We sell camera drones to families and first-time pilots, under our own name, and have them built under contract. We need a foldable camera quadcopter that fits our existing carrying case.

1. Volume is 100,000 a year. Factory cost with battery, without the hand controller, should be at most US$24.
2. Folded and ready to pack, it must fit the case's pocket: 180 x 180 x 95 mm.
3. Ready to fly it must weigh under 250 g, to stay in the lightest weight class.
4. It must fly for 15 minutes on one charge.
5. The battery comes out without tools and can't be fitted the wrong way up. It recharges outside the aircraft from a USB-C lead within 5 hours.
6. Total lift must be at least 1.6 times the weight, for gusts and climbing.
7. It sends live video to a phone. The pilot tilts the camera from level to straight down in flight. It must also hold its place over a floor indoors.
8. It notices a pale wall in front, behind and on both sides, at 0.3 m or more from its middle. Headlights show which way it faces.
9. It unfolds by hand. Open or folded, each arm must stay put against a sideways push of 2.5 N at its rotor.
10. It must survive a 10 g landing on one point, and 20 N knocks on the nose, the camera and the top.
11. A control on the aircraft must switch it off even if its software hangs.
12. The maker is a plastics moulder with a small electronics line. Moulds should open straight, with side actions only where nothing else will do. Assembly is by hand with ordinary screwdrivers.

# The design

## What the case and the clock demand

The case limits the folded size, and the 15 minutes set the rotor size. Ideal hover power falls in proportion to rotor diameter, so a 100 mm rotor would need 43% more than one of 143 mm. I take 143 mm, with two blades that fold on each motor.

I budget 185 g and size the parts for these loads:

- **Hover:** 0.5 N per rotor, or 204 g in all.
- **Full thrust:** 0.93 N per rotor. I check the arms at 1.1 N, a fifth more for gusts.
- **Landing on one foot:** 0.185 kg x 9.81 x 10 = 18 N, taken as 20 N.

## Getting 363 mm of rotors into 180 mm

With the arms open, the front rotors stand 110 mm either side of the centre line. Their tips span 2 x (110 + 71) = 363 mm.

| Choice | Taken | Weighed | Why it loses |
|---|---|---|---|
| Arms | 50.3 mm arms on fixed outriggers | Arms hinged at the hull's side | They need about 73 mm in front and 80 mm behind. Together that is 153 mm against 118 mm between hinges, so they must stack |
| Fold axis | Vertical | Horizontal | Either thrust or a landing would work against the latch |
| Supply | One 3.7 V cell | Two in series | Half the current, but charging from 5 V needs a step-up and balancing: cost |
| Camera | One tilt servo | Stabilised gimbal | More motors and drivers: cost |
| Wall sensing | Four emitters, one shared receiver | Four complete sensors | Three more receivers: cost |

The arms swing 140°. Folded, the front and rear motor pods on each side lie nearly 5 mm apart. Open, the front blade tips pass about 3 mm from the lamp housings, so the arms can't open much further forward.

## A hinge that takes the landing

Each arm turns on a moulded 7 mm post with 0.2 mm of play. A collar in the top shell catches the post's end, so side load goes into the shell and not into the screw's boss.

Rings of 17.4 mm above and below carry the bending. A 20 N landing on a rear foot, 55.3 mm from the hinge, puts 20 x (55.3 + 8.7) / 17.4 = 74 N on the upper ring. Flight is milder: 1.1 N at 50.3 mm is 0.055 N m, against 1.1 N m in the landing.

About the fold axis, the rotor's reaction is at most 0.011 N m. Handling therefore sets the detent. A stainless leaf 0.6 mm thick presses into notches in the arm's root with about 9 N. I estimate 0.16 N m, or 0.16 / 0.0503 = 3.2 N at the motor. A moulded finger would be cheaper, but it would stay loaded in both positions and creep. The outrigger's walls are the end stops.

## Rotors at the motor's limit

The motors are bought 1503 outrunners, 3,000 rpm/V, driving the blades directly.

| | Needed | Available |
|---|---|---|
| Hover torque | 0.0058 N m | 0.006 N m continuous |
| Torque at 0.93 N | 0.011 N m | 0.011 N m peak |
| Current, four motors at peak and 0.85 A for the electronics | 4 x 3.5 + 0.85 = 14.9 A | 15 A connector, 20 A cell |

Two 1.5 x 4 x 2 mm ball bearings carry each shaft. The blades pivot 5.3 mm from the axis, and rotation throws them straight.

## Tilting a camera just above the ground

The servo sits inside the pod and turns it against one fixed trunnion, through a spline. The other trunnion is hollow for the leads. Even 10 g hung 10 mm off the axis needs only 0.001 N m, against the servo's continuous 0.007. The tilt axis is 12.7 mm above the ground and the pod's furthest lower corner reaches 9.5 mm from it, so 3.2 mm stays free.

A second camera looks down through the belly and holds position over the floor.

## A battery that fits one way

The 2,000 mAh cell holds 3.7 x 2.0 = 7.4 Wh. At 28 W, 15 minutes takes 7.0 Wh. The cell shares a closed case with its protection, charger and USB-C socket. The lid is glued, as a weld would need an ultrasonic machine, and is clamped against the cell's foam while the glue sets. Charging at 0.6 A takes 2.0 / 0.6 = 3.3 h plus the final taper, about 4 h.

Two latches moulded on the case hook 0.7 mm behind catches in the belly. They sit high on its sides, so an upside-down battery meets the doorway.

## Moulds that open straight

At 100,000 a year the plastic pieces are injection moulded. The shells part at mid-height of the arms, so each hinge window is an open notch in both halves and needs no side action. Notch edges lean 3° where the mould halves shut on each other. Most walls are 1.1 mm, and most inside corners are rounded.

| Pieces | Material | Process |
|---|---|---|
| Shells, nose, belly cover, arms and covers, turret base and cap, cheeks, pod halves, button, battery tray and lid | ABS | Injection moulding |
| Lamp lenses, status lens, faceplate, infrared reflector | PC | Injection moulding |
| Blades, two hands | PP | Injection moulding |
| Detent springs | Stainless spring steel 301 | Sheared and bent from strip |
| Main, turret, lamp and charge boards | FR4 | Etched, soldered |
| Cell pad, barometer pad | Foam | Die cut |
| Motors, servo, cameras, video module, cell, thermistor, switch, aerial, connectors, screws | – | Bought |

Side actions remain in the nose, the turret cap and the camera cheeks, for holes that lie across the mould's opening.

## Wires through a moving joint

Three wires run from each motor along the arm, round the hinge post and into the outrigger. Slack there takes the fold. A fork and two guards keep it off the rim while the shells close. Lamp and turret leads are 30 mm longer than needed, so the top shell lifts off for service.

The power button, held for two seconds, drops the 3.3 V rail through its own timer. That turns off all the motor bridges whatever the controller does. The button is on top, behind the turret: under the belly, it could only be reached by picking the aircraft up, perhaps with its rotors turning. Pressed hard, it leaves the whole force to the switch, which stops within 0.25 mm while the skirt is still 0.85 - 0.35 - 0.25 = 0.25 mm above the main board. The switch bought must therefore bear 20 N.

## Order of assembly

1. Build the arms, camera pod, belly, nose, turret and battery as separate groups.
2. Screw the left cheek to the lower shell, slide on the pod, then fit the right cheek.
3. Fit the main board and battery plug, then the belly.
4. Drop the arms and detents onto their posts and plug in the leads.
5. Screw nose and turret to the top shell. Stand the button over its switch, guide it into its hole as the top shell comes down, and close the shells with eight screws from below.
6. Fit the blades, then the battery.

A worn arm is reached by taking out the eight shell screws. A motor also needs its arm's cover off.

## Check against the brief

| Target | Verdict |
|---|---|
| US$24 | Not costed: parts, moulding and labour must be priced before moulds are ordered, with the larger cell and motors. Served by the single cell, shared receiver, single tilt servo, plain hinge bores and moulded latches |
| Case 180 x 180 x 95 mm | Met: about 160 x 160 x 82 mm |
| Under 250 g | Not shown yet. The budget is 185 g, but the pieces may come to 210 g, before the larger cell and motors that are needed. Once those are chosen, the sum must be redone and the aircraft weighed |
| 15 minutes | Likely missed: 7.0 of 7.4 Wh leaves little, and at 210 g hover takes 28 x (210 / 204)^1.5 = 29 W, or 7.3 Wh. It needs a larger cell, which charges longer, and a larger battery case, as this one is full |
| Battery removal, one way up | Met: the latches are pinched by hand, and upside down they overlap the doorway's edge by 3.7 mm |
| Charge within 5 h | To be tested: about 4 h, more with the larger cell. Above 0.6 x (5 - 0.7) = 2.6 Ah, its charger must give more than 0.6 A |
| Lift 1.6 x weight | To be tested: 3.72 N is 1.8 times 210 g with a fresh cell, less as it drains and less with the larger cell and motors. It must be worked out for the end of the charge too |
| Video, position hold | To be tested |
| Tilt, level to down | Met: 90° |
| Pale wall at 0.3 m | To be tested: 0.4 to 0.6 m estimated |
| Headlights | Met: two |
| Arm holds 2.5 N | To be tested: about 3 N, and it depends on friction. If it falls short, the leaf's nose and the notches must be steeper. Between notches the leaf reaches 970 MPa, about the yield of full-hard 301, so a harder temper must be specified |
| Landing and knocks | To be tested. At 210 g a 10 g landing is 20.6 N, just over my 20 N. Feet, arms and hinges must be checked at 0.25 x 9.81 x 10 = 24.5 N, the load at the weight limit |
| Switch-off | Met by the circuit, with a button that is pressed from above. Its middle is about 42 mm from the sweep of the rear blades' tips, and the hand's distance from the blades has to be tried, as has the switch under a press of 20 N. If fingers can stray into the blades, the button must move |
| Straight-opening moulds | Met, with side actions in four pieces |
| Assembly by hand with screwdrivers | Met: screws, and glue for the battery's lid, lenses, cameras and a few small parts. The glued lid must be drop-tested |

The main trade-off is the motor. At 210 g, hover takes all its continuous torque, so any added weight needs a larger one. The larger cell and every gust ask for more, and a burnt-out motor drops the aircraft. One with more continuous torque must be chosen, and a connector for more than 15 A with it if it draws more; with the larger cell, all four must add well under 27 g, as 3.72 N is 1.6 times 237 g only while the cell is fresh. Neither the larger cell nor the stronger motors are in the model yet: it still has the 2,000 mAh cell with its case and 0.6 A charger, the 1503 motors, and landing loads of 20 N. Dark walls are seen later than pale ones, and the rotor tips already reach 0.18 m to each side. Whether sensing pale walls is enough for first-time pilots is a question for you, still open.

design.py (build123d, millimetres) builds the pieces and their assembly, and ends with product, the parts list, where each made piece names the folder of its shop programs. Its other words: bodies: what moves as one, the first standing still; joins: how the copies of a body hold; joints: a tree, each at 0 in the pose drawn; after: joints that move first; holds_by: the pair that keeps a setting, or hand, or load; lifted: off the floor for this move; flexible: thin and springy; stops: copies that meet at the end of a range; followers: pushed along until they touch; cables: drawn only; order: each copy with the way it comes from, and how far; show: about six seconds of the product at work; comes_out: pulls right out; bends: pressed aside as the other moves; limbs: a latch, tab or flap that bends as part of its piece; yearly: how many are made in a year; spec: the ratings, loads, sizes and flows of such a product; drives: what moves each axis; tools: tool points with their payload; balances: it walks, flies, swims or balances. Part 1 of 3:

FILE: design.py
"""Folding camera quadcopter, folded. The nose points to -x, the left side is -y, the feet stand on z = 0."""
import math
from functools import cache

from build123d import *


SUB, AND = Mode.SUBTRACT, Mode.INTERSECT
SIDES = (-1, 1)

# Mouldings and screws
WALL, THIN, RIB = 1.1, 1, 1  # THIN: the belly's wall and the battery's lid
DRAFT, RIB_DRAFT, SHUT_DRAFT = 1.2, 0.8, 3  # SHUT_DRAFT: the edges of notches, where the mould's halves shut on each other
COVE, ROOT = 0.5, 0.3  # radii in the corners between walls, and at the roots of ribs and bosses
SCREW, PILOT, CLEAR = 1.7, 1.3, 2.0  # thread-forming screw, its pilot and clearance holes
BOSS, WELL = 3.6, 3.6  # boss round a pilot hole; counterbore for a head
SMALL_SCREW, SMALL_PILOT, SMALL_CLEAR, SMALL_BOSS, SMALL_WELL = 1.4, 1.1, 1.7, 3.1, 3.0

# Hull
DECK_Z, PART_Z = 26.4, 33.5  # underside of the lower shell; its joint with the top shell
FLOOR_Z = DECK_Z + WALL
SEAM_X, TAIL_X = -56.5, 70
# x, height on the centre line, crease y and z, slope of the flank at the crease and at the shoulder, shoulder y and z, half width at the joint
HULL = [
    (SEAM_X, 48.4, 15.7, 48.2, 60, -45, 36.4, 51.5, 40.6),
    (-48, 50.1, 14.4, 49.5, 54, -42, 37.0, 50.6, 40.8),
    (-38, 50.7, 13.2, 50.1, 48, -38, 37.2, 48.8, 40.3),
    (-26, 50.2, 12.4, 49.8, 42, -34, 36.6, 46.8, 38.9),
    (-19, 50.8, 12.8, 50.2, 32, -33, 33.8, 46.3, 35.6),
    (-11, 52.4, 13.6, 51.2, 8, -36, 28.0, 46.1, 29.8),
    (-2, 53.5, 14.6, 51.3, -20, -44, 22.9, 45.9, 24.6),
    (8, 53.6, 15.0, 50.7, -30, -48, 22.4, 44.7, 24.0),
    (25, 51.8, 15.5, 48.9, -35, -54, 22.4, 42.0, 24.0),
    (42, 49.3, 16.0, 46.7, -38, -56, 22.4, 39.8, 24.0),
    (57, 46.4, 16.4, 44.2, -38, -56, 22.2, 38.2, 23.6),
    (65, 44.4, 16.2, 42.4, -38, -56, 21.4, 37.2, 22.7),
    (TAIL_X, 41.8, 14.6, 40.2, -36, -54, 19.0, 36.2, 20.2),
]
PLINTH_X, PLINTH_Y, PLINTH_Z = (-22.6, 11.5), 11.3, 55.8
SCOOP_X, SCOOP_Y, SCOOP_Z, SCOOP_FALL = 54, 9, 45.9, 15  # recess in the tail: its front edge, and the fall of its floor in degrees
SEAT_Z = PART_Z - 1.2  # where the heads of the shell screws bear
TABS = [(10, 24), (28, 24)]  # x and half width of the hull at the tabs that locate the top shell
FRAMES = (-36.4, 35.5, 59.5)  # ribs across the deck, where the outriggers' walls end
DECK_WINDOWS = [((-48.5, -38), (-11.3, 11.3)), ((-31, -22), (-12.5, -0.5))]  # over the video module's sockets; for the battery plug and its leads
DECK_VENTS, DECK_VENT = (-1, 13, 27, 48), (10, 24)  # x of each; length and width

# Nose and headlights
LAMP_Y, LAMP_Z, LAMP_X = 27.1, 42.2, -76.7
NOSE_X = SEAM_X - 0.1
TUBE = [(LAMP_X, 9.8), (-67, 11.6), (NOSE_X, 12.8)]  # x and radius of a lamp tube
BONNET = [(-68.3, 45), (-63, 46.8), (NOSE_X, 48.2)]
CHIN = [(-69.3, 39.2), (NOSE_X, PART_Z)]
LENS_D, LENS_T, LAMP_BORE, LAMP_SEAT = 17.6, 1.2, 15.6, LAMP_X + 3.4
LAMP_BOARD_D, LAMP_PADS = 18, [(-1.5, -3.5), (1.5, -3.5)]
NOSE_SCREWS = [(-48.5, side * 5.5) for side in SIDES]
TONGUE_Y, TONGUE_Z, TONGUE_T = 9.2, 40.8, 1.3  # half width, top and web of the channel that carries the nose
LAMP_NOTCH_Y = 19  # where the lamp leads pass the bulkhead

# Outriggers and hinges
FRONT_HINGE, REAR_HINGE = (-59, 65.6), (59.5, 55.1)
FRONT_RAKE, REAR_RAKE = 70.5, 69.5  # an outrigger's angle to the centre line
TUCK, FOLD = 48, 140  # a folded arm's angle to its outrigger; its swing
RIG_R, RIG_TOP, RIG_LENGTH = 11.1, 40.7, 43
PIVOT_D, PLAY = 7, 0.25  # hinge post; play of moulded running fits
PIVOT_TOP, PIVOT_BOSS, THRUST_D = RIG_TOP - WALL - 0.1, 3.8, 17.4  # the post ends in a collar of the top shell; the screw's boss inside it; the rings that bear the arm
COLLAR_PLAY, BOSS_PLAY, SHELL_CLEAR = 0.35, 0.5, 2.1  # room round the post, the boss and the shell screws: the shells differ by up to 0.3 from hinge to hinge
STOP_U = 3.3  # the end of the outrigger's outer wall, which stops the open arm
RIG_SCREW = (26.4, -4.9)
WIRE_FORK, WIRE_GUARDS = (33, 2.8), (19, 26)  # two pegs that hold the motor leads; tabs that keep their slack off the rim
RIG_BLEND = (26.5, 16, 44.6)  # the cove over a rear outrigger: y at its foot, y and z where it ends inside the hull

# Detent spring: an L of strip along the folded arm's flank. Its nose presses into a notch with 9 N and holds 0.16 N m, or 3 N at the motor.
# It rocks on the post in its corner, so both legs bend: 18 N and 970 MPa between the notches
LEAF_T, LEAF_R, LEAF_Z = 0.6, 2.4, (33.6, 39)  # strip, inside radius of its bends, lower and upper edge
LEAF_POST, LEAF_LEG, LEAF_TIP = (14.9, -15), 9, 0.7  # the post in its corner; the straight lengths at its ends
LEAF_STOP, LEAF_KEEPER = (22, -20.05), (14.2, -19.3)
NOSE_ANGLE, PRELOAD = 52, 5.5  # slope of the nose; degrees by which the corner springs open when it is free
TIP_ANGLE = 42  # slope of the nose's free end, which stays clear of the outrigger's wall when it is lifted
NOTCH_R, NOTCH_DEPTH = 3.05, 1

# Arms
ARM_LENGTH, ROOT_R, NECK_R = 50.3, 10.1, 7.2
FLANK = math.degrees(math.acos((ROOT_R - NECK_R) / ARM_LENGTH))  # the direction in which a flank faces
ARM_Z, ARM_TOP, ARM_CREST = 29, 38, 40
ARM_RISE = (25, 39)  # where the top climbs to its crest
COVER_Z = ARM_Z + WALL
POD_R, POD_Z, POD_TOP, POT_R = 11.1, 26, 40.5, 9.75
FOOT_W, FOOT_T = 8, 3
FRONT_FOOT, REAR_FOOT = -0.3, 5  # beyond the motor's axis
COVER_SCREWS = [((20, 0), 30.6), *[((ARM_LENGTH, side * 8.2), 29) for side in SIDES]]  # place and seat
LEAD_EXIT = 113  # the direction in which the motor leads leave the root
PLUG_WAY = ((-12, -4.8), 5.1)  # from the motor's axis, and half its width: the opening in the pot that passes a three-way JST XH plug
POT_VENTS, COVER_VENTS = (-35, 35), (28, 32, 36)  # the motor's cooling air: directions in the pot's floor, places along the cover

# Motors (1503: stator 15 x 3, nine slots, twelve magnets) and blades
MOUNT_Z, BELL_D, BELL_TOP = 35.4, 18.6, 45
MOUNT_HOLES = [(4.5, angle) for angle in (0, 120, 240)]  # M1.6 on a circle of 9
MOUNT_SCREW, MOUNT_WASHER = (1.6, 3), (4.4, 0.3)  # washer heads, tightened to 0.03 N m: 7 MPa on the pot's floor
STATOR_D, STATOR_Z, SLOTS, POLES, AIR_GAP = 15, (3.3, 6.3), 9, 12, 0.2
YOKE_T, YOKE_Z = 0.4, (2.6, 8.8)  # the bell's steel skirt, which closes the magnets' flux and grips the spoked top
SHAFT_D, BEARING_D, BEARING_W, BEARING_Z = 1.5, 4, 2, (0.4, 5.3)
PIVOT_R, POST_D, POST_H, EYE_D, EYE_H, EYE_PLAY = 5.3, 3, 1.7, 6.6, 2.8, 0.15
# along the blade: distance from the pivot, leading edge y and z, trailing edge y and z, thickness
BLADE = [
    (1.8, 2.6, 1.3, -2.6, 1.0, 1.6),
    (6.5, 3.3, 2.6, -4.4, 0.9, 1.5),
    (12, 4.4, 3.8, -8.0, -0.1, 1.4),
    (20, 5.2, 4.3, -11.0, -1.6, 1.3),
    (30, 5.3, 4.4, -10.6, -1.0, 1.2),
    (42, 5.0, 4.5, -8.4, 0.8, 1.1),
    (54, 4.4, 4.6, -5.8, 2.3, 1.0),
    (63.5, 3.8, 4.6, -4.2, 3.2, 0.9),
    (66, 2.6, 4.5, -3.6, 3.5, 0.9),
]
BLADE_LAND, BLADE_CAMBER = 0.38, 0.035  # the edges are thick enough to fill
STOWED = [(0, 0), (1.5, 0), (0.5, 0), (-4, 0)]  # how far each rotor's inner and outer blade lie from the arm's line

# Turret
HEAD_X, HEAD_Y, HEAD_Z = (-20.4, 10), 11.9, (63.3, 68.3, 79.4)  # underside, joint, top
HEAD_TOP_Y, HEAD_EAVE = 8.8, 76.6
NECK_X, NECK_Y = (-18.8, 4.5), 9.2
EMITTER_X, EMITTER_Z, EMITTER_D = -5.2, 72.3, 3.2
WINDOW_X, REFLECTOR_X, REFLECTOR_D, REFLECTOR_RIM, REFLECTOR_H = -6.6, -1.4, 7, 1.4, 2.5
TURRET_BOARD_Z = 70.7
CAP_SCREWS, TURRET_SCREWS = [(-13.6, 5.8), (1.4, -6.3)], [(-14.3, -4.8), (0, 4.8)]
SPIGOT_X, SPIGOT_Y = (-11.2, -3.2), 6.5  # its bore passes a seven-way JST SH plug
RECEIVER, RECEIVER_WELL = (REFLECTOR_X + 0.7, 0.3), (2.7, 4.4)  # the receiver's place, with its lens under the reflector's stem, and half the inside of the wall round it
HOOD_W, HOOD_DEPTH = 5.4, 4.6  # inside of the hood round each emitter; the depth of the front and rear ones, from the cap's outer face
STATUS_LENS, STATUS_PEG = (5, 3.2, 1.1), (1.6, 2.4)
TURRET_SOCKET = (sum(SPIGOT_X) / 2, 0)
PLINTH_GATE, PLINTH_RELIEF = (0.5, -0.5), 4.6  # the stub of the top shell's sprue, and the hole in the turret's floor that clears it

# Camera
DRUM_X, TILT_Z, TILT_RANGE = -70, 12.7, 90
AXIS_AHEAD = 3.5  # the tilt axis lies ahead of the drums' centre, so that the pod stays 3.2 above the feet at every tilt
TILT_X = DRUM_X - AXIS_AHEAD
CHEEK_Y, CHEEK_R, CAP_D, CAP_Y = (13.7, 18.4), 9, 11.5, 20.2
CHEEK_TOP = DECK_Z - TILT_Z
CHEEK = [(0, -5.3), (13.8, -5.3), (20, 1.8), (27, 1.8), (27, CHEEK_TOP), (14, CHEEK_TOP), (13.4, 8.5), (9, 7.4), (0, 7.4)]
CHEEK_SCREWS, CHEEK_SCREW_Y = (18.5, 24.2), 15.8  # behind the drum's centre
EYE_ANGLE = 137  # the oval eye on each drum
HUB_D, HUB_Y, LEAD_X = 6, 11.9, 0.2  # trunnions, and where the leads run through the right one
POD_FRONT = [(-6.4, 24.4, 14, 3.4), (-4.2, 25.4, 16, 3.2), (-2.1, 26.2, 17.5, 2.9), (0, 26.8, 18.4, 2.6)]  # x from the tilt axis, width, height, corner
POD_BACK = [(0, 26.8, 18.4, 2.6), (4, 26.6, 18.1, 2.6), (8.5, 26.4, 17.2, 2.6), (12.5, 26.1, 14.5, 2.6), (15.8, 25.8, 9.6, 2.6)]
FACE_X, FACE_W, FACE_H, LENS_Y = POD_FRONT[0][0], 22, 11.8, 5.8
FACE_ARCH = 1  # of the faceplate's upper edge
FACE_GATE, FACE_RELIEF = (-3, 3), 3  # y and z of the gate on the faceplate's back, and the hole in the pod that clears its stub
POD_SCREWS, POD_SPIGOT = [(side * 7, -side * 6) for side in SIDES], 0.8  # y and z; how far their bosses enter the back half
SERVO_X, SERVO_Y, SERVO_H = (-3.1, 10.4), (-11.6, 2.2), 6.2  # 1.7 g servo
SPLINE_D, SPLINE_ROOT, SPLINE_TEETH = 3, 2.55, 15  # mates with the servo's output spline
MODULE_W, MODULE_T, BARREL_D, BARREL_L = 6.5, 2.5, 5, 2.9  # camera module

# Belly and what it holds
BELLY_X, BELLY_Y, BELLY_Z, BILGE, BILGE_R = (-54, 64.5), 22.4, 9, 4.8, 0.8
SOLE_Z = BELLY_Z + THIN
BELLY_SCREWS = [(x, side * 19.9) for x in (-38, 14, 42) for side in SIDES]
GUIDES, SILL_LEAD = (-4, 27), 0.55  # the battery's guide vanes; the chamfer on the doorway's sill
DOWN_CAMERA = (-38, 0)
VIDEO_X, VIDEO_Y, VIDEO_Z, VIDEO_SCREWS = (-51, -27), 11, 17.5, [(-48.5, -8.5), (-29.5, 8.5)]
# The video module's sockets: x, y and z of each, from its underside
VIDEO_SOCKETS = {"front": ((-41.5, -38.5), (6, 11), (0.8, 3.6)), "down": ((-41, -35), (-10.5, -7.5), (0.8, 2.2)), "main": ((-46, -43), (-5.5, 0.5), (0.8, 3.6))}
BUTTON, BUTTON_D, BUTTON_GAP, BUTTON_TRAVEL = (28, 0), 8.5, 0.35, 0.85  # its idle travel before the switch, and all its travel
BUTTON_SEAT, BUTTON_TOP = 41, 53  # the lower end of its guide in the top shell; its own top
KEY_TRAVEL = BUTTON_TRAVEL - BUTTON_GAP  # as drawn; the bought switch clicks and stops within 0.25, which leaves the button's skirt 0.25 above the main board

# Battery: 3.7 V 2000 mAh pouch 60 x 30 x 12 in a closed case
PACK_X, PACK_Y, PACK_Z = (-9, 72), 16.6, (SOLE_Z + 0.1, DECK_Z - PLAY)
LID_Z = PACK_Z[1] - THIN
CELL_X, CELL_Y, CELL_Z = (10.5, 70.5), 15, (PACK_Z[0] + WALL, PACK_Z[0] + WALL + 12)
CELL_PAD = (44, 20, 2.5)
CHARGER_X, CHARGER_Y, CHARGER_Z = (-7.7, 8.8), 14.8, 18.8
CELL_TABS = [(6.2, side * 10.4) for side in SIDES]  # plus, minus
THERMISTOR, THERMISTOR_SIZE, THERMISTOR_PADS = (30, 12), (5, 2.6, 0.6), [(1.6, 9.2), (1.6, 12.8)]  # taped on the cell; where its leads enter the board
XT30_X, XT30_Y, XT30_W, XT30_H, XT30_PITCH = PACK_X[0] - 0.2, -6.5, 10.2, 5.2, 5  # mates with an XT30 plug
XT30_Z = CHARGER_Z + 1 + XT30_H / 2
XT30_WAIST, XT30_LEAD = -7.8, (0.5, 0.35)  # the plug's waist; the chamfers of the socket's nose and the plug's mouth
SPRUE_BOSS = (-14, 0.4)  # on the plug's cradle
USB_Y, USB_W, USB_H = 8.3, 9.4, 3.4  # opening for a USB-C plug
# A latch on each side, outside the case: both are pinched, with about 5 N each, and the battery is drawn by their ears. They also key it: upside down they butt on the doorway
LATCH_X, LATCH_Y, LATCH_Z, LATCH_ROOT, LATCH_SWING = (50, 73.5), (18.3, 19.9), 15.2, 2.3, 5.5
BARB_X, BARB_H, PAD_X, PAD_OUT, EAR_H = (60.2, 63), 0.85, (65, 67), 0.6, 1.9

# Main board
BOARD_X, BOARD_Y, BOARD_Z, BOARD_T = (-37, 39), 19.5, 31.6, 1
BOARD_SCREWS = [(x, side * 16) for x in (-33.5, 35.5) for side in SIDES]
SWITCH_H = 2.5
MOTOR_SOCKETS, XH_PITCH = [(x, side * 15.8) for x in (-15, 22) for side in SIDES], 2.5  # JST XH
SOCKETS = {"left lamp": (-33.4, -9), "video": (-33.4, 0), "servo": (-27.5, 6), "right lamp": (-33.4, 9), "turret": (3.5, -15.5)}  # JST SH
BATTERY_PADS = [(-27.5, XT30_Y - way * XT30_PITCH / 2) for way in SIDES]  # plus, minus
PAD_CORNER = 1.5  # of the foam pads
BAROMETER, AERIAL_PAD, AERIAL_LENGTH = (0, 14), (35.5, 10.5), 31  # a quarter wave at 2.4 GHz


def tan(degrees):
    return math.tan(math.radians(degrees))


def polar(radius, degrees):
    return radius * math.cos(math.radians(degrees)), radius * math.sin(math.radians(degrees))


def outline(points, radius=0):
    """A flat face through the points, with round corners."""
    face = Face(Wire.make_polygon([(*p, 0) for p in points]))
    return face.fillet_2d(radius, face.vertices()) if radius else face


def oblong(xs, ys, radius=0):
    return outline([(xs[0], ys[0]), (xs[1], ys[0]), (xs[1], ys[1]), (xs[0], ys[1])], radius)


def prism(face, z0, z1, draft=DRAFT):
    """The face at height z0, drawn to z1 and narrowing that way."""
    if not draft:
        return Solid.extrude(Pos(0, 0, z0) * face, (0, 0, z1 - z0))
    solid = Solid.extrude_taper(face, face.normal_at() * abs(z1 - z0), draft)
    return Pos(0, 0, z0) * (solid if solid.center().Z * (z1 - z0) > 0 else solid.mirror(Plane.XY))


def rib(xs, ys, z0, z1, draft=RIB_DRAFT):
    """A rib that stands on z0 and has these sizes at its tip, z1."""
    grow = abs(z1 - z0) * tan(draft)
    (x0, x1), (y0, y1) = sorted(xs), sorted(ys)
    return prism(oblong((x0 - grow, x1 + grow), (y0 - grow, y1 + grow)), z0, z1, draft)


def across(middle):
    """The two faces of a rib."""
    return middle - RIB / 2, middle + RIB / 2


def post(at, d, z0, z1, draft=RIB_DRAFT):
    """A boss, or the pin that cores a hole: it stands on z0 and is d across at its tip, z1."""
    base, height = Plane((*at, z0), z_dir=(0, 0, z1 - z0)), abs(z1 - z0)
    return Solid.make_cone(d / 2 + height * tan(draft), d / 2, height, base) if draft else Solid.make_cylinder(d / 2, height, base)


def pin(at, d, z0, z1):
    return post(at, d, z0, z1, 0)


def block(xs, ys, zs):
    return prism(oblong(xs, ys), *zs, 0)


def inside_corners(builder, select=Select.ALL):
    """The edges of a part in which two faces meet in a sharp hollow."""
    sides = {edge: [] for edge in builder.edges(select)}
    for face in builder.faces():
        for edge in face.edges():
            if edge in sides:
                sides[edge].append((edge % 0.5, face.normal_at(edge @ 0.5)))
    return ShapeList(edge for edge, pair in sides.items() if len(pair) == 2 and pair[0][1].cross(pair[1][1]).dot(pair[0][0]) < -0.3)


def at_level(edges, z):
    """Those of the edges that lie flat at that height."""
    return edges.filter_by(lambda edge: all(abs((edge @ t).Z - z) < 0.01 for t in (0, 0.5, 1)))


def bar(radii, length):
    """Two circles, at the origin and on the x axis, and their tangents."""
    angle = math.degrees(math.acos((radii[0] - radii[1]) / length))
    a, b = Vector(polar(radii[0], angle)), Vector(polar(radii[1], angle)) + (length, 0)
    c, d = Vector(b.X, -b.Y), Vector(a.X, -a.Y)
    return Face(Wire([Edge.make_line(a, b), Edge.make_three_point_arc(b, (length + radii[1], 0), c), Edge.make_line(c, d), Edge.make_three_point_arc(d, (-radii[0], 0), a)]))


def blend(rows, count):
    """Rows at even steps of their first value, on curves through the given ones that never overshoot them."""
    rates = [[(v - u) / (b[0] - a[0]) for u, v in zip(a, b)] for a, b in zip(rows, rows[1:])]
    slopes = [rates[0], *([2 * p * q / (p + q) if p * q > 0 else 0 for p, q in zip(a, b)] for a, b in zip(rates, rates[1:])), rates[-1]]
    out = []
    for i in range(count):
        x = rows[0][0] + (rows[-1][0] - rows[0][0]) * i / (count - 1)
        k = max(k for k in range(len(rows) - 1) if rows[k][0] <= x)
        h = rows[k + 1][0] - rows[k][0]
        t = (x - rows[k][0]) / h
        out.append([(1 + 2 * t) * (1 - t) ** 2 * a + t * (1 - t) ** 2 * h * p + t * t * (3 - 2 * t) * b + t * t * (t - 1) * h * q for a, b, p, q in zip(rows[k], rows[k + 1], slopes[k], slopes[k + 1])])
    return out


# The four hinges: front left, front right, rear left, rear right. Each has its x axis inboard along the outrigger, and a hand: 1 opens clockwise.
CORNERS = [
    *[(Location((FRONT_HINGE[0], side * FRONT_HINGE[1], 0), -side * FRONT_RAKE), -side) for side in SIDES],
    *[(Location((REAR_HINGE[0], side * REAR_HINGE[1], 0), 180 + side * REAR_RAKE), side) for side in SIDES],
]
ARMS = [place * Rot(0, 0, -hand * TUCK) for place, hand in CORNERS]
ROTORS = [arm * Pos(ARM_LENGTH, 0, 0) for arm in ARMS]
TILT, DRUM = Pos(TILT_X, 0, TILT_Z), Pos(DRUM_X, 0, TILT_Z)
ROTOR_NAMES = ("front left", "front right", "rear left", "rear right")
ALONG_X = Plane.YZ.location  # local x, y, z lie along y, z, x
ALONG_Y = Plane.XZ.location  # local x, y, z lie along x, z, -y


# ---------------------------------------------------------------- the skin

def hull_curves(row, inset=0, steep=(1, 1, 1, 1)):
    """Bezier points (y, z) of half a section of the hull: deck, blend, flank and side, moved in by inset."""
    _, crown, y1, z1, rise, fall, y2, z2, y3 = row
    sag = math.degrees(math.atan(2 * (z1 - crown) / y1))
    lean, tumble = -90 + 2 * DRAFT, min(fall, -45)
    corners = []
    for point, before, after, k in zip(((0, crown), (y1, z1), (y2, z2), (y3, PART_Z)), (0, sag, fall, -90), (0, rise, tumble, -90), steep):
        mitre = inset * k / math.cos(math.radians(before - after) / 2)
        corners.append(Vector(point) + Vector(polar(mitre, (before + after) / 2 - 90)))
    top, crease, shoulder, rim = corners
    handle = (shoulder - crease).length / (3 * math.cos(math.radians(rise - fall) / 4) ** 2)
    down = (rim.X - shoulder.X - (rim.Y - shoulder.Y) / tan(lean)) / (1 - tan(tumble) / tan(lean))
    knee = shoulder + Vector(down, down * tan(tumble))
    blend_length = 0.4 + 1.2 * (max(rise, 0) / 60) ** 2  # a cove beside the bonnet, a crisp edge along the back
    cove = [crease - Vector(polar(blend_length, sag)), crease, crease + Vector(polar(blend_length, rise))]
    deck = [Vector(0, 2 * top.Y - cove[0].Y), cove[0]]
    flank = [cove[2], crease + Vector(polar(handle, rise)), shoulder - Vector(polar(handle, fall)), shoulder]
    return deck, cove, flank, [shoulder, shoulder + (knee - shoulder) * 0.85, rim + (knee - rim) * 0.85, rim]


def hull_sections(inset):
    """The hull's sections at even steps: x, the lean of the section's plane (the draft of both ends), and its curves."""
    rows, out = blend(HULL, 30), []
    for k, row in enumerate(rows):
        a, b = rows[max(k - 1, 0)], rows[min(k + 1, len(rows) - 1)]
        rate = [(v - u) / (b[0] - a[0]) for u, v in zip(a, b)]
        steep = [math.hypot(1, r) for r in (rate[1], rate[3], 0.85 * rate[6] + 0.5 * rate[7], rate[8])]
        x = row[0] + inset * ((k == 0) - (k == len(rows) - 1))
        out.append((x, tan(DRAFT) * (1 - 2 * k / (len(rows) - 1)), hull_curves(row, inset, steep)))
    return out


@cache
def hull_top(inset=0):
    """The hull above the joint; with inset, the room inside it, open below."""
    wires = []
    for x, lean, (deck, cove, flank, side) in hull_sections(inset):
        at = lambda p, way=1: Vector(x + lean * (p.Y - PART_Z), way * p.X, p.Y)
        edges = [Edge.make_bezier(at(deck[1], -1), at(deck[0]), at(deck[1]))]
        edges += [Edge.make_bezier(*[at(p, way) for p in curve]) for way in SIDES for curve in (cove, flank, side)]
        wires.append(Wire([*edges, Edge.make_line(at(side[3]), at(side[3], -1))]))
    return Solid.make_loft(wires)


@cache
def hull_bottom(inset=0):
    """The hull from the joint down to the deck."""
    wires, depth, edge = [], PART_Z - DECK_Z - inset, 0.9 - 0.5 * inset
    for x, lean, (*_, side) in hull_sections(inset):
        y = side[3].X
        foot = y - depth * tan(2 * DRAFT)
        half = [(y, 0), (foot, depth - edge), (foot - edge, depth)] if inset < WALL else [(y, 0), (foot, depth)]
        wires.append(Wire.make_polygon([(x + lean * down, way * v, PART_Z - down) for way in SIDES for v, down in half[::way]]))
    return Solid.make_loft(wires)


@cache
def outrigger(z, inset=0):
    """One outrigger, from the joint up or down to z."""
    way = math.copysign(1, z - PART_Z)
    with BuildPart() as rig:
        tip = RIG_R - inset
        add(prism(Face(Wire([Edge.make_three_point_arc((0, tip), (-tip, 0), (0, -tip)), *Wire.make_polygon([(0, -tip), (RIG_LENGTH - inset, -tip), (RIG_LENGTH - inset, tip), (0, tip)], close=False).edges()])), PART_Z, z - way * inset))
        if inset < WALL:
            chamfer(rig.faces().sort_by(Axis.Z)[-1 if way > 0 else 0].edges(), 1 - 0.58 * inset)
    return rig.part


def rig_blend(place, inset=0):
    """The cove in which a rear outrigger's top runs up into the hull."""
    (foot, end, top), side, low = RIG_BLEND, math.copysign(1, place.position.Y), RIG_TOP - 0.3 - inset
    with BuildPart() as cove:
        with BuildSketch(Plane.YZ):
            with BuildLine():
                curve = TangentArc((side * (foot + 2.5), low + 0.05), (side * (end - inset), top - 0.5 * inset), tangent=(-side, 0.02))
                Polyline(curve @ 1, (side * (end - inset), low - 1), (side * (foot + 2.5), low - 1), curve @ 0)
            make_face()
        extrude(amount=TAIL_X)
        add(place * prism(oblong((15, RIG_LENGTH + 5), (1.3 + 0.7 * inset - RIG_R, RIG_R - 1.3 - 0.7 * inset)), low - 0.2, top, 35), mode=AND)
    return cove.part


def plinth(inset=0):
    flare, drop = 11, 7.5
    grow = drop * tan(flare) - inset
    with BuildPart() as pad:
        add(prism(oblong((PLINTH_X[0] - grow, PLINTH_X[1] + grow), (-PLINTH_Y - grow, PLINTH_Y + grow), 4 - inset), PLINTH_Z - drop, PLINTH_Z - inset, flare))
        if inset < WALL:
            chamfer(pad.faces().sort_by(Axis.Z)[-1].edges(), 0.7 - 0.4 * inset)
    return pad.part


def scoop(inset=0):
    plan = outline([(-inset, -SCOOP_Y - inset), (24, -SCOOP_Y - 6 - inset), (24, SCOOP_Y + 6 + inset), (-inset, SCOOP_Y + inset)], 2 + inset)
    return Location((SCOOP_X, 0, SCOOP_Z), (0, SCOOP_FALL, 0)) * prism(plan, -inset, 4, -30)


@cache
def top_body(inset=0):
    """The top shell as a solid; with inset, the room inside."""
    with BuildPart() as top:
        add(hull_top(inset))
        add([place * outrigger(RIG_TOP, inset) for place, _ in CORNERS])
        add([plinth(inset), *[rig_blend(place, inset) for place, _ in CORNERS[2:]]])
        add(scoop(inset), mode=SUB)
    return top.part


@cache
def lower_body(inset=0):
    with BuildPart() as lower:
        add(hull_bottom(inset))
        add([place * outrigger(DECK_Z, inset) for place, _ in CORNERS])
    return lower.part


@cache
def nose_body(inset=0):
    """Both lamp tubes and the bonnet between them; with inset, the room inside, open at the back."""
    with BuildPart() as tube:
        with BuildSketch():
            with BuildLine():
                curve = ThreePointArc(*[(x, r - inset) for x, r in TUBE])
                Polyline(curve @ 1, (NOSE_X, 0), (LAMP_X, 0), curve @ 0)
            make_face()
        revolve(axis=Axis.X)
    with BuildPart() as nose:
        with BuildSketch(Plane.XZ) as bonnet:
            with BuildLine():
                curve = ThreePointArc(*[(x + inset * (k == 0), z - inset * (1.04 - 0.36 * (k == 0))) for k, (x, z) in enumerate(BONNET)])
                Polyline(curve @ 1, (CHIN[1][0], CHIN[1][1] + 1.1 * inset), (CHIN[0][0] + 1.1 * inset, CHIN[0][1] + 0.6 * inset), curve @ 0)
            make_face()
            fillet(bonnet.vertices().sort_by_distance(curve @ 0)[0], 1 - 0.6 * inset)
        extrude(amount=LAMP_Y - 4, both=True)
        add([Pos(0, side * LAMP_Y, LAMP_Z) * Rot(-90, 0, 0) * tube.part for side in SIDES])
        if not inset:  # the coves beside the bonnet
            fillet([edge for edge in nose.edges() if abs(edge.center().Y) < LAMP_Y - TUBE[0][1] and edge.center().Z > BONNET[0][1] and edge.bounding_box().size.X > 5], 2.6)
    return nose.part


@cache
def arm_body(inset=0):
    """An arm with its motor pod, from the cover up."""
    with BuildPart() as arm:
        add(prism(bar((ROOT_R - inset, NECK_R - inset), ARM_LENGTH), COVER_Z, POD_TOP, RIB_DRAFT))
        with BuildSketch(Plane.XZ):
            Polygon((-15, 0), (65, 0), (65, ARM_CREST - inset), (ARM_RISE[1], ARM_CREST - inset), (ARM_RISE[0], ARM_TOP - inset), (-15, ARM_TOP - inset), align=None)
        extrude(amount=15, both=True, mode=AND)
        if inset < WALL:
            chamfer([e for e in arm.edges() if e.bounding_box().min.Z > ARM_TOP - inset - 0.1 and not e.bounding_box().size.X < 0.1], 0.8 - 0.55 * inset)
        add(prism(Pos(ARM_LENGTH, 0) * Face(Wire.make_circle(POD_R - inset)), COVER_Z, POD_TOP - inset, RIB_DRAFT))
    return arm.part


def blade_curve(row, way):
    """The top (1), middle (0) or underside (-1) of a blade's section, from the leading to the trailing edge."""
    s, y0, z0, y1, z1, thick = row
    arch = 1.3 * BLADE_CAMBER * (y0 - y1)
    lifts = ((0, way * BLADE_LAND), (0.12, arch + way * thick * 0.66), (0.7, arch + way * thick * 0.55), (1, way * BLADE_LAND))
    return Edge.make_bezier(*[Vector(-s, y0 + (y1 - y0) * t, z0 + (z1 - z0) * t + lift) for t, lift in lifts])


def camera_pod(rows, inset=0):
    """Half of the camera pod, lofted along x; with inset, the room inside."""
    faces = []
    for k, (x, w, h, r) in enumerate(rows):
        a, b = rows[max(k - 1, 0)], rows[min(k + 1, len(rows) - 1)]
        rate = (b[2] - a[2]) / (b[0] - a[0]) / 2
        shift = -math.copysign(inset, x) if x and k in (0, len(rows) - 1) else 0
        y, z = w / 2 - inset, h / 2 + shift * rate - inset * math.hypot(1, rate)
        faces.append(ALONG_X * Pos(0, 0, x + shift) * oblong((-y, y), (-z, z), r - 0.9 * inset))
    return Solid.make_loft([face.outer_wire() for face in faces])


@cache
def belly_body(inset=0):
    """The tub under the deck; with inset, the room inside."""
    with BuildPart() as belly:
        add(prism(oblong((BELLY_X[0] + inset, BELLY_X[1] - inset), (inset - BELLY_Y, BELLY_Y - inset), 2.5 - inset), DECK_Z, BELLY_Z + inset))
        keel, turn = BELLY_Y - BILGE - 0.4 - 0.41 * inset, BELLY_Z + inset
        add(ALONG_X * prism(outline([(-keel - 20, turn + 20), (-keel + 2, turn - 2), (keel - 2, turn - 2), (keel + 20, turn + 20)]), BELLY_X[0] - 1, BELLY_X[1] + 1, 0), mode=AND)
        bow = BELLY_X[0] + BILGE + 0.41 * inset
        add(ALONG_Y * prism(outline([(bow + 2, turn - 2), (bow - 8, turn + 8), (bow - 8, turn - 2)]), -BELLY_Y, BELLY_Y, 0), mode=SUB)
    return belly.part


@cache
def turret_head(inset=0):
    """The turret's cap as a solid; with inset, the room inside."""
    _, joint, top = HEAD_Z
    wide, eave, flat = HEAD_Y - inset, HEAD_EAVE - 0.5 * inset, HEAD_TOP_Y - 0.35 * inset
    half = [(wide + 2 * tan(DRAFT), joint - 4), (wide - (eave - joint) * tan(DRAFT) - 2 * tan(DRAFT), eave), (flat, top - inset)]
    with BuildPart() as head:
        add(ALONG_X * prism(outline([*half, *[(-y, z) for y, z in half[::-1]]], 2.6 - inset), HEAD_X[0] - 1, HEAD_X[1] + 1, 0))
        add(prism(oblong((HEAD_X[0] + inset, HEAD_X[1] - inset), (-15, 15)), joint, top + 1), mode=AND)
        if not inset:
            fillet([edge for edge in head.edges() if edge.bounding_box().size.X < 1 and edge.center().Z > joint + 1], 0.6)
    return head.part


@cache
def turret_foot(inset=0):
    """The turret's base as a solid: a neck that flares to the head."""
    under, joint, _ = HEAD_Z
    ring = lambda z, xs, y: (Pos(0, 0, z) * oblong((xs[0] + inset, xs[1] - inset), (1.12 * inset - y, y - 1.12 * inset))).outer_wire()
    flare = (HEAD_Y - NECK_Y - 0.3) * inset / (joint - under)
    with BuildPart() as foot:
        add(Solid.make_loft([ring(under + inset, (HEAD_X[0] + 0.15, HEAD_X[1] - 1), NECK_Y + 0.3 + flare), ring(joint, HEAD_X, HEAD_Y - 0.05)], ruled=True))
        add(prism(oblong((NECK_X[0] + inset, NECK_X[1] - inset), (inset - NECK_Y, NECK_Y - inset), 2 - inset), under + inset, PLINTH_Z + inset))
    return foot.part


@cache
def cheek_body(inset=0):
    """A cheek of the camera's fork, lying flat: x and y are the product's x and z from the drum's centre, z is outward."""
    inner, outer = CHEEK_Y
    plan = outline(CHEEK)
    with BuildPart() as cheek:
        add(prism(Face(plan.outer_wire().offset_2d(-inset, Kind.INTERSECTION)) if inset else plan, inner, outer - 0.5 - inset, RIB_DRAFT))
        fillet([edge for edge in cheek.edges() if edge.bounding_box().size.Z > 1], 1.6 - inset)
        add(Solid.revolve(Plane.XZ * outline([(0, inner), (CHEEK_R - inset, inner), (CHEEK_R - 0.1 - inset, outer - 0.7 - 0.4 * inset), (CHEEK_R - 0.8 - 0.4 * inset, outer - inset),
                                              (CAP_D / 2 + 1.6 - inset, outer - inset), (CAP_D / 2 + 1.4 - inset, outer + 0.5 - inset), (CAP_D / 2 - inset, outer + 0.5 - inset),
                                              (CAP_D / 2 - 0.1 - inset, CAP_Y - 0.4 - inset), (CAP_D / 2 - 0.5 - inset, CAP_Y - inset), (0, CAP_Y - inset)]), 360, Axis.Z))
    return cheek.part


def pack_body(inset=0):
    """The battery's tray as a solid; the chamfer leads it over the doorway's sill."""
    with BuildPart() as pack:
        add(prism(oblong((PACK_X[0] + inset, PACK_X[1] - inset), (inset - PACK_Y, PACK_Y - inset), 1.6 - 0.7 * inset), LID_Z, PACK_Z[0] + inset, RIB_DRAFT))
        if inset < WALL:
            chamfer(pack.faces().sort_by(Axis.Z)[0].edges(), 0.8 - 0.58 * inset)
    return pack.part


# ---------------------------------------------------------------- hull

def at_corners(feature):
    """The solids that feature(hand) gives, at each of the four hinges."""
    return [place * solid for place, hand in CORNERS for solid in feature(hand)]


def leaf_place(hand):
    return Rot(0, 0, hand * (FLANK - TUCK))


def hinge_windows(z):
    """What is cut from the outriggers' walls, between the joint and z, to let the arms swing; the edges lean."""
    start = PART_Z - math.copysign(0.5, z - PART_Z)
    return at_corners(lambda hand: [rib((-13, STOP_U - 0.05), (-13, 13), start, z, SHUT_DRAFT), leaf_place(hand) * rib((-7, ROOT_R), (0, -hand * 25.5), start, z, SHUT_DRAFT)])


def top_notches():
    """Ways through the bulkhead for the nose's tongue and the lamp leads."""
    xs = (SEAM_X - 0.05, SEAM_X + 2)
    return [rib(xs, (-TONGUE_Y - 0.35, TONGUE_Y + 0.35), PART_Z - 1, TONGUE_Z + 0.35, SHUT_DRAFT),
            *[rib(xs, (side * LAMP_NOTCH_Y - 2.5, side * LAMP_NOTCH_Y + 2.5), PART_Z - 1, PART_Z + 5, SHUT_DRAFT) for side in SIDES]]


def shell_screws():
    return [(place * Pos(u, hand * v)).position for place, hand in CORNERS for u, v in ((0, 0), RIG_SCREW)]


def thrust_ring(root, face, hub):
    """The ring that bears the arm, and the spokes that stiffen the lug between it and the hub."""
    spoke = block((hub / 2 - 0.3, THRUST_D / 2 - 0.5), across(0), (root, face + math.copysign(0.2, root - face)))
    return [pin((0, 0), THRUST_D, root, face) - pin((0, 0), THRUST_D - 2, root, face), *[Rot(0, 0, 60 * k) * spoke for k in range(6)]]


def make_top_shell():
    roof, recess = RIG_TOP - WALL / 2, scoop(WALL)
    with BuildPart() as shell:
        add(top_body())
        add(top_body(WALL), mode=SUB)
        fillet([edge for edge in inside_corners(shell, Select.LAST) if recess.distance_to(edge @ 0.5) > 0.01], COVE)
        add([*hinge_windows(ARM_TOP + PLAY), *top_notches()], mode=SUB)
        # Inside: thrust rings over the arms, collars that take the hinge posts' side load, pads over the detents, screw bosses
        collar = pin((0, 0), PIVOT_D + 2.6, roof, ARM_TOP + 0.25) - pin((0, 0), PIVOT_D + COLLAR_PLAY, roof, ARM_TOP)
        add(at_corners(lambda hand: [collar, *thrust_ring(roof, ARM_TOP + 0.2, PIVOT_D + 2.6)]))
        add(at_corners(lambda hand: [post((0, 0), PIVOT_BOSS, roof, PART_Z), post((RIG_SCREW[0], hand * RIG_SCREW[1]), BOSS, roof, PART_Z)]))
        fillet(at_level(inside_corners(shell), RIG_TOP - WALL), ROOT)
        add(at_corners(lambda hand: [leaf_place(hand) * block(across(LEAF_POST[0]), (hand * LEAF_KEEPER[1], hand * LEAF_POST[1]), (roof, LEAF_Z[1] + 0.15))]))
        add([pin((p.X, p.Y), PILOT, PART_Z, RIG_TOP - 0.9) for p in shell_screws()], mode=SUB)
        add([post(at, BOSS, 49.2, TONGUE_Z + 0.05) for at in NOSE_SCREWS])
        fillet(inside_corners(shell, Select.LAST), ROOT)
        add([pin(at, PILOT, PART_Z, 49.1) for at in NOSE_SCREWS], mode=SUB)  # cored to the roof, so that it doesn't sink
        # The turret's socket and screw holes
        add(block((SPIGOT_X[0] - 0.1, SPIGOT_X[1] + 0.1), (-SPIGOT_Y - 0.1, SPIGOT_Y + 0.1), (PLINTH_Z - 2, PLINTH_Z)), mode=SUB)
        add([pin(at, CLEAR, PLINTH_Z - 2, PLINTH_Z) for at in TURRET_SCREWS], mode=SUB)
        # The power button's guide
        add([post(BUTTON, BUTTON_D + PLAY + 2 * WALL, BUTTON_TOP, BUTTON_SEAT) & hull_top(WALL / 2)])
        add(post(BUTTON, BUTTON_D + PLAY, BUTTON_SEAT - 1, BUTTON_TOP, 0.3), mode=SUB)
    return shell.part


def shell_wells(grow=0):
    """The counterbores in which the shell screws lie."""
    return [post((p.X, p.Y), WELL + 2 * grow, DECK_Z - 1, SEAT_Z + grow) for p in shell_screws()]


def cheek_screws():
    return [(DRUM_X + x, side * CHEEK_SCREW_Y) for side in SIDES for x in CHEEK_SCREWS]


@cache
def detent_seat(hand):
    """The post in the detent spring's corner, the stop behind its leg, its keeper, and the ribs on which it stands and that tie them to the screw's boss."""
    floor, top = FLOOR_Z - 0.5, LEAF_Z[1] - 0.1
    corner, stop, keeper = [(x, hand * y) for x, y in (LEAF_POST, LEAF_STOP, LEAF_KEEPER)]
    leg = hand * (LEAF_POST[1] - LEAF_R - LEAF_T / 2)
    with BuildPart() as seat:
        add([post(at, d, floor, top, 0.5) for at, d in ((corner, 2 * LEAF_R - 0.1), (stop, 4), (keeper, 2.5))])
        chamfer(seat.edges().group_by(Axis.Z)[-1], 0.3)
        add([rib((keeper[0], stop[0]), (leg - hand * 1.6, leg + hand * 0.7), floor, LEAF_Z[0] - 0.15), rib(across(keeper[0]), (keeper[1], corner[1]), floor, LEAF_Z[0])])
        add(rib(across(stop[0] - 0.8), (leg + hand * 0.5, stop[1]), floor, LEAF_Z[0]))
        add([post(at, d, top, FLOOR_Z, 0.5) for at, d in ((corner, 2.2), (stop, 1.5))], mode=SUB)
    return leaf_place(hand) * seat.part


def wire_keepers(hand):
    """The fork and the guards that keep the motor leads in the outrigger while the top shell is closed."""
    floor, (u, v), wall = FLOOR_Z - 0.5, WIRE_FORK, RIG_R - WALL
    fork = [post((u, hand * v + way * 1.4), 1.6, floor, PART_Z + 1.6, 0.5) for way in SIDES]
    guards = [rib(across(u), (hand * (wall - 1.7), hand * (wall - 0.25)), floor, PART_Z + 1.6) for u in WIRE_GUARDS]
    return [*fork, *guards, *[rib((u - 0.55, u + 0.55), (hand * (wall - 0.9), hand * (wall + 0.4)), floor + 0.3, PART_Z - 0.2) for u in WIRE_GUARDS]]


def plug_cradle():
    """Under the deck: two cheeks with ribs that grip the battery plug's waist, and two ribs under which it lies."""
    root, tip, half, waist = DECK_Z + 0.5, XT30_Z - XT30_H / 2 + 0.4, XT30_W / 2, XT30_X + XT30_WAIST
    beside = lambda side, *ys: [XT30_Y + side * (half + y) for y in ys]
    with BuildPart() as cradle:
        for side in SIDES:
            add([rib((waist - 3, XT30_X - 1.2), beside(side, 0.2, 1.3), root, tip), rib(across(waist), beside(side, -0.55, 0.8), root, tip)])
        add([rib(across(x), (XT30_Y - half - 0.7, XT30_Y + half + 0.7), root, XT30_Z + XT30_H / 2 + 0.05) for x in (waist - 2, waist + 5)])
        add(post(SPRUE_BOSS, 3, root, tip))
    return cradle.part


def cheek_fences():
    """Under the deck: the shoulders against which each cheek of the camera's fork is set."""
    end, inner, root, tip = DRUM_X + CHEEK[3][0] + 0.05, CHEEK_Y[0] - 0.03, DECK_Z + 0.5, DECK_Z - 1.6
    return [rib(xs, (side * (inner - RIB), side * y), root, tip) for side in SIDES for xs, y in (((BELLY_X[0] + THIN + 0.3, end + 0.5), inner), ((end, end + RIB), inner + 3))]


def make_lower_shell():
    floor = FLOOR_Z - 0.5
    with BuildPart() as frames:  # low under the main board
        add([rib((x - 0.6, x + 0.6), (-45, 45), DECK_Z, PART_Z - 0.3) for x in FRAMES])
        add(rib((BOARD_X[0] - 2, BOARD_X[1]), (-BOARD_Y - 0.5, BOARD_Y + 0.5), PART_Z, BOARD_Z - 1.3, 45), mode=SUB)
        add(hull_bottom(WALL / 2), mode=AND)
    with BuildPart() as shell:
        add(lower_body())
        add(lower_body(WALL), mode=SUB)
        fillet(inside_corners(shell, Select.LAST), COVE)
        add(frames.part)
        fillet(inside_corners(shell, Select.LAST), ROOT)
        add(hinge_windows(ARM_Z - PLAY), mode=SUB)
        # Inside: hinge posts with a lead-in, thrust rings, screw bosses, the detents' seats, the leads' keepers
        with BuildPart(mode=Mode.PRIVATE) as pivot:
            add(post((0, 0), PIVOT_D, floor, PIVOT_TOP))
            add(post((0, 0), PIVOT_BOSS + BOSS_PLAY, PIVOT_TOP, PART_Z), mode=SUB)
            chamfer(pivot.faces().sort_by(Axis.Z)[-1].edges(), 0.3)
        add(at_corners(lambda hand: [pivot.part, *thrust_ring(floor, ARM_Z - 0.02, PIVOT_D), post((RIG_SCREW[0], hand * RIG_SCREW[1]), WELL + 2, floor, PART_Z), *wire_keepers(hand)]))
        fillet(at_level(inside_corners(shell, Select.LAST), FLOOR_Z), ROOT)
        add(at_corners(lambda hand: [detent_seat(hand)]))
        add(shell_wells(), mode=SUB)
        add([pin((p.X, p.Y), SHELL_CLEAR, SEAT_Z - 1, PART_Z + 1) for p in shell_screws()], mode=SUB)
        # Tabs that locate the top shell, and the bosses for the main board and the belly cover
        for x, y in TABS:
            add([rib(across(x), (side * (y - 2.8), side * (y - WALL - 0.25)), floor, PART_Z + 1.6) for side in SIDES])
            add([rib((x - 0.55, x + 0.55), (side * (y - 2), side * (y - 0.7)), floor + 0.9, PART_Z - 0.2) for side in SIDES])
        add([*[post(at, BOSS + 0.4, floor, BOARD_Z) for at in BOARD_SCREWS], *[post(at, BOSS, floor, BOARD_Z - 0.6) for at in BELLY_SCREWS]])
        fillet(inside_corners(shell, Select.LAST).filter_by(lambda edge: edge.center().X > 0), ROOT)  # the front ones lean on their frame
        add([rib((FRAMES[0], x - 1), (y - 1.3, y + 1.3), floor, BOARD_Z - 1.3) for x, y in BOARD_SCREWS[:2]])
        add([pin(at, PILOT, DECK_Z + 0.7, BOARD_Z) for at in BOARD_SCREWS], mode=SUB)
        add([pin(at, PILOT, DECK_Z, BOARD_Z) for at in BELLY_SCREWS], mode=SUB)
        # Through the deck: cable windows, cooling slots, screw holes
        with BuildSketch(Plane.XY.offset(DECK_Z)):
            add([oblong(xs, ys, 1.5) for xs, ys in DECK_WINDOWS])
            with Locations(*[(x, 0) for x in DECK_VENTS]):
                RectangleRounded(*DECK_VENT, 4)
            with Locations(*cheek_screws()):
                Circle(SCREW / 2 + 0.08)
        extrude(amount=WALL, mode=SUB)
        add(plug_cradle())
        fillet(at_level(inside_corners(shell, Select.LAST), DECK_Z), ROOT)
        add(cheek_fences())
    return shell.part


def rig_reliefs():
    """Where the front outriggers pass under the lamp tubes; the upper edge rises toward the seam."""
    above = Location((NOSE_X, 0, RIG_TOP + 0.35), (0, -SHUT_DRAFT, 0)) * block((-20, 20), (-60, 60), (0, 10))
    return [place * rib((18, 45), (0, hand * (RIG_R + 0.15)), BELLY_Z, RIG_TOP + 2, 0) - above for place, hand in CORNERS[:2]]


def make_nose():
    tail = NOSE_SCREWS[0][0] + 2.8
    with BuildPart() as tongue:  # a channel, open below, that is screwed under the top shell
        add(ALONG_X * rib((-TONGUE_Y, TONGUE_Y), (PART_Z + 0.2, TONGUE_Z), CHIN[0][0], tail))
        add(ALONG_X * rib((WALL + 0.3 - TONGUE_Y, TONGUE_Y - WALL - 0.3), (PART_Z - 1, TONGUE_Z - TONGUE_T - 0.3), tail, CHIN[0][0]), mode=SUB)
        add(nose_body(WALL / 2) + block((NOSE_X, tail), (-LAMP_Y, LAMP_Y), (PART_Z, LAMP_Z)), mode=AND)
        add([pin(at, CLEAR, PART_Z, LAMP_Z) for at in NOSE_SCREWS], mode=SUB)
    with BuildPart() as nose:
        add(nose_body())
        add(nose_body(WALL), mode=SUB)
        add(rig_reliefs(), mode=SUB)
        for side in SIDES:  # seats of the lens and the lamp board
            at = (side * LAMP_Y, LAMP_Z)
            add(ALONG_X * pin(at, 2 * TUBE[0][1] - 0.1, LAMP_X + 0.6, LAMP_SEAT))
            add([ALONG_X * pin(at, LENS_D + 0.1, LAMP_X, LAMP_X + LENS_T), ALONG_X * pin(at, LAMP_BORE, LAMP_X, LAMP_SEAT)], mode=SUB)
        add(tongue.part)
    return nose.part


def make_lamp_lens():
    with BuildPart() as lens:
        with BuildSketch(Plane.XZ):
            with BuildLine():
                Polyline((0, LENS_T + 0.4), (0, 0), (LENS_D / 2 - 0.3, 0), (LENS_D / 2, 0.3), (LENS_D / 2, LENS_T))
                TangentArc((0, LENS_T + 0.4), (LENS_D / 2, LENS_T), tangent=(1, 0))
            make_face()
        revolve(axis=Axis.Z)
    return lens.part


def make_lamp_board():
    with BuildPart() as board:
        with BuildSketch():
            Circle(LAMP_BOARD_D / 2)
        extrude(amount=0.8)
    return board.part


def belly_notches():
    """The battery's doorway, wider at the top for the latches and chamfered at the sill, and the ways in for the camera's cheeks."""
    door, sill = (BELLY_X[1] - 3, BELLY_X[1] + 1), BELLY_X[1] - (DECK_Z - SOLE_Z) * tan(DRAFT) - SILL_LEAD
    return [rib(door, (-PACK_Y - 0.15, PACK_Y + 0.15), DECK_Z + 1, SOLE_Z, SHUT_DRAFT), rib(door, (-LATCH_Y[1] - 0.1, LATCH_Y[1] + 0.1), DECK_Z + 1, LATCH_Z - 0.4, SHUT_DRAFT),
            ALONG_Y * prism(outline([(sill - 0.5, SOLE_Z + 0.4), (sill + 1, SOLE_Z - 0.8), (sill + 1, SOLE_Z + 0.4)]), -PACK_Y - 0.1, PACK_Y + 0.1, 0),
            *[rib((BELLY_X[0] - 1, BELLY_X[0] + BILGE), (side * (CHEEK_Y[0] - 0.15), side * (CHEEK_Y[1] - 0.3)), DECK_Z + 1, SOLE_Z + 1.8, SHUT_DRAFT) for side in SIDES]]


def belly_wells(grow=0):
    """Niches in the belly's sides, through which a driver reaches its screws from below."""
    half, seat = WELL / 2 + grow, DECK_Z - WALL + grow
    return [prism(Pos(x, y) * Rot(0, 0, math.copysign(90, y)) * bar((half + 0.22, half + 0.22), 6), BELLY_Z - 1, seat, RIB_DRAFT) for x, y in BELLY_SCREWS]

def make_belly_cover():
    sole, plug_z, stop, brim = SOLE_Z - 0.5, XT30_Z - XT30_H / 2, PACK_X[0] - 0.7, DECK_Z - 1
    waist, holder = XT30_X + XT30_WAIST, BELLY_Z + 0.5 + BARREL_L
    with BuildPart() as inside:
        add([*belly_wells(WALL), *[post(at, SMALL_BOSS, sole, VIDEO_Z) for at in VIDEO_SCREWS]])
        add(post(DOWN_CAMERA, BARREL_D + 2.3, sole, holder))  # the downward camera's collar
        for side in SIDES:  # the battery's guide vanes, which slant toward the doorway, and its stops
            add([Location((x, side * (PACK_Y + 0.75), 0), side * 55) * rib((0, 9), across(0), sole, brim) for x in GUIDES])
            add([rib(across(stop), (side * 13.4, side * BELLY_Y), sole, brim), rib((stop - 3, stop), across(side * 15.2), sole, brim)])
        # The saddle that shuts the battery plug in its cradle
        add([rib(across(x), (XT30_Y - 3, XT30_Y + 3), sole, plug_z) for x in (waist, waist + 5)])
        add(rib((waist, waist + 5), across(XT30_Y), sole, plug_z - 1))
        add(belly_body(THIN / 2), mode=AND)
    with BuildPart() as cover:
        add(belly_body())
        add(belly_body(THIN), mode=SUB)
        fillet(inside_corners(cover), BILGE_R)
        add(inside.part)
        fillet(inside_corners(cover), ROOT)
        # The catches for the battery's barbs stay upright behind the doorway's leaning edges
        catches = [rib((BARB_X[1] + 0.25, BARB_X[1] + 1), (side * (LATCH_Y[1] + 0.15), side * BELLY_Y), LATCH_Z - 0.4, brim + 0.8) for side in SIDES]
        add([catch & belly_body(THIN / 2) for catch in catches])
        add([*[notch - catches for notch in belly_notches()], *belly_wells(), *[pin(at, CLEAR, BELLY_Z, DECK_Z) for at in BELLY_SCREWS]], mode=SUB)
        # The video module's pilot holes; the two ribs that clock the downward camera's square holder, and its bore
        add([pin(at, SMALL_PILOT, VIDEO_Z - 5.5, VIDEO_Z) for at in VIDEO_SCREWS], mode=SUB)
        add([Pos(*DOWN_CAMERA) * rib(across(side * (MODULE_W + RIB + 0.1) / 2), (-MODULE_W / 2, MODULE_W / 2), sole, holder + 1.6) for side in SIDES])
        add(pin(DOWN_CAMERA, BARREL_D + 0.1, BELLY_Z, holder), mode=SUB)
        # Chevron vents
        with BuildSketch(Plane.XY.offset(BELLY_Z)):
            for side in SIDES:
                with Locations(*[(x, side * 6.5) for x in range(2, 57, 5)]):
                    SlotOverall(10, 1.5, rotation=side * 55)
                with Locations(*[(x, side * 12) for x in range(-44, -31, 4)]):
                    SlotOverall(7, 1.5, rotation=side * 55)
        extrude(amount=THIN, mode=SUB)
    return cover.part


def make_power_button():
    """A cap with a pin for the switch, from the end of its skirt. Pressed hard, it bears on the switch, which must take 20 N."""
    foot, r = BOARD_Z + BOARD_T + BUTTON_TRAVEL, BUTTON_D / 2
    seat, top, tip = BUTTON_SEAT - foot, BUTTON_TOP - foot, SWITCH_H + BUTTON_GAP - BUTTON_TRAVEL
    with BuildPart() as button:
        with BuildSketch(Plane.XZ):
            Polygon((r - 1.1, 0), (r - 0.05, 0), (r, seat - 0.9), (r + 0.85, seat - 0.9), (r + 0.85, seat), (r, seat), (r - 0.05, top - 0.8), (r - 0.8, top),
                    (0, top), (0, tip), (0.8, tip), (1.15, top - 1.2), (r - 1.35, top - 1.2), align=None)
        revolve(axis=Axis.Z)
    return button.part


# ---------------------------------------------------------------- arms

def detent_line():
    """The corners of the detent spring's middle line, from its leg to its tip."""
    (x, y), r = LEAF_POST, LEAF_R + LEAF_T / 2
    centre, half = ROOT_R - NOTCH_DEPTH + LEAF_R + LEAF_T, (NOSE_ANGLE + TIP_ANGLE) / 2
    u, v = polar(r / math.cos(math.radians(half)), 180 + NOSE_ANGLE - half)
    point, (dx, dy) = centre + u, polar(r * tan(half) + LEAF_TIP, 90 - TIP_ANGLE)
    return [(x + LEAF_LEG, y - r), (x - r, y - r), (x - r, v + (point - x + r) / tan(NOSE_ANGLE)), (point, v), (point + dx, v + dy)]


def make_detent_spring():  # turned over, it serves the other hand
    with BuildPart() as spring:
        with BuildSketch():
            with BuildLine():
                FilletPolyline(*detent_line(), radius=LEAF_R + LEAF_T / 2)
            trace(line_width=LEAF_T)
        extrude(amount=(LEAF_Z[1] - LEAF_Z[0]) / 2, both=True)
    return spring.part


def detent_notches(hand, grow=0):
    """The notches in the root for folded and for open."""
    return [post(polar(ROOT_R - NOTCH_DEPTH + NOTCH_R, hand * angle), 2 * (NOTCH_R + grow), ARM_TOP + 1, LEAF_Z[0] - 0.3 - grow, 0.5) for angle in (FLANK, FLANK + FOLD)]


def motor_pot(grow=0):
    """The cup in which the motor stands."""
    return post((ARM_LENGTH, 0), 2 * (POT_R + grow), POD_TOP + 1, MOUNT_Z - grow)


def lead_exit(hand):
    """The notch in the root by which the motor leads leave."""
    return Rot(0, 0, hand * LEAD_EXIT) * rib((ROOT_R - 2.5, ROOT_R + 1), (-2.8, 2.8), COVER_Z - 1, COVER_Z + 3, SHUT_DRAFT)


def plug_way():
    """The opening in the pot's floor and wall, toward the hinge."""
    (x0, x1), half = PLUG_WAY
    return rib((ARM_LENGTH + x0, ARM_LENGTH + x1), (-half, half), MOUNT_Z - 2, ARM_CREST - WALL - 0.3, SHUT_DRAFT)


def make_arm(hand):
    roof = ARM_TOP - WALL / 2
    bosses = [post(at, BOSS + 0.2, MOUNT_Z - 0.5 if at[1] else roof, seat + WALL) for at, seat in COVER_SCREWS]  # for the cover's screws
    with BuildPart() as arm:
        add(arm_body())
        skin = arm.edges()
        add(arm_body(WALL) - motor_pot(WALL), mode=SUB)
        add(motor_pot(), mode=SUB)
        add(bosses[1:])
        fillet([edge for edge in inside_corners(arm) if edge not in skin], COVE)
        # The lug that stops the open arm, and the detent's notches with their backing
        add(Rot(0, 0, hand * (TUCK + FOLD)) * prism(oblong((STOP_U - 3, STOP_U), sorted((hand * (ROOT_R - 0.55), hand * (RIG_R - 0.05)))), COVER_Z, ARM_TOP - 0.9, RIB_DRAFT))
        add([Rot(0, 0, hand * angle) * rib((ROOT_R - NOTCH_DEPTH - WALL, ROOT_R - 0.7), (-2.1, 2.1), roof, LEAF_Z[0] - 1.4) for angle in (FLANK, FLANK + FOLD)])
        add([*detent_notches(hand), lead_exit(hand)], mode=SUB)
        # Inside: the hinge bush, its webs (the one over the leads is short), the cover's bosses, the motor's holes and vents
        webs = ((0, COVER_SCREWS[0][0][0] - 1.2, COVER_Z + 2), (FLANK, ROOT_R - 1.5, LEAF_Z[0]), (170, ROOT_R - 0.7, COVER_Z + 0.5), (280, ROOT_R - 0.7, COVER_Z + 0.5))
        add([post((0, 0), PIVOT_D + PLAY + 2.1, roof, COVER_Z), bosses[0],
             *[Rot(0, 0, hand * angle) * rib((PIVOT_D / 2 + 0.6, end), (-0.45, 0.45), roof - 0.2, z, 0.5) for angle, end, z in webs]])
        fillet(inside_corners(arm, Select.LAST), ROOT)
        add([post((0, 0), PIVOT_D + PLAY, COVER_Z, ARM_TOP), *[pin(at, PILOT, seat, seat + 5.6) for at, seat in COVER_SCREWS], plug_way()], mode=SUB)
        with BuildSketch(Plane.XY.offset(MOUNT_Z)):
            with Locations((ARM_LENGTH, 0)):
                Circle(1.7)
                with Locations(*[polar(*hole) for hole in MOUNT_HOLES]):
                    Circle(0.9)
                with Locations(*[Location(polar(POT_R - 1.9, angle), angle) for angle in POT_VENTS]):
                    SlotOverall(5, 2, rotation=90)
        extrude(amount=-WALL, mode=SUB)
    return arm.part


def make_arm_a():
    return make_arm(1)


def make_arm_b():
    return make_arm(-1)


def cover_wells(grow=0):
    return [post(at, WELL + 2 * grow, POD_Z - 1, seat + grow) for at, seat in COVER_SCREWS]
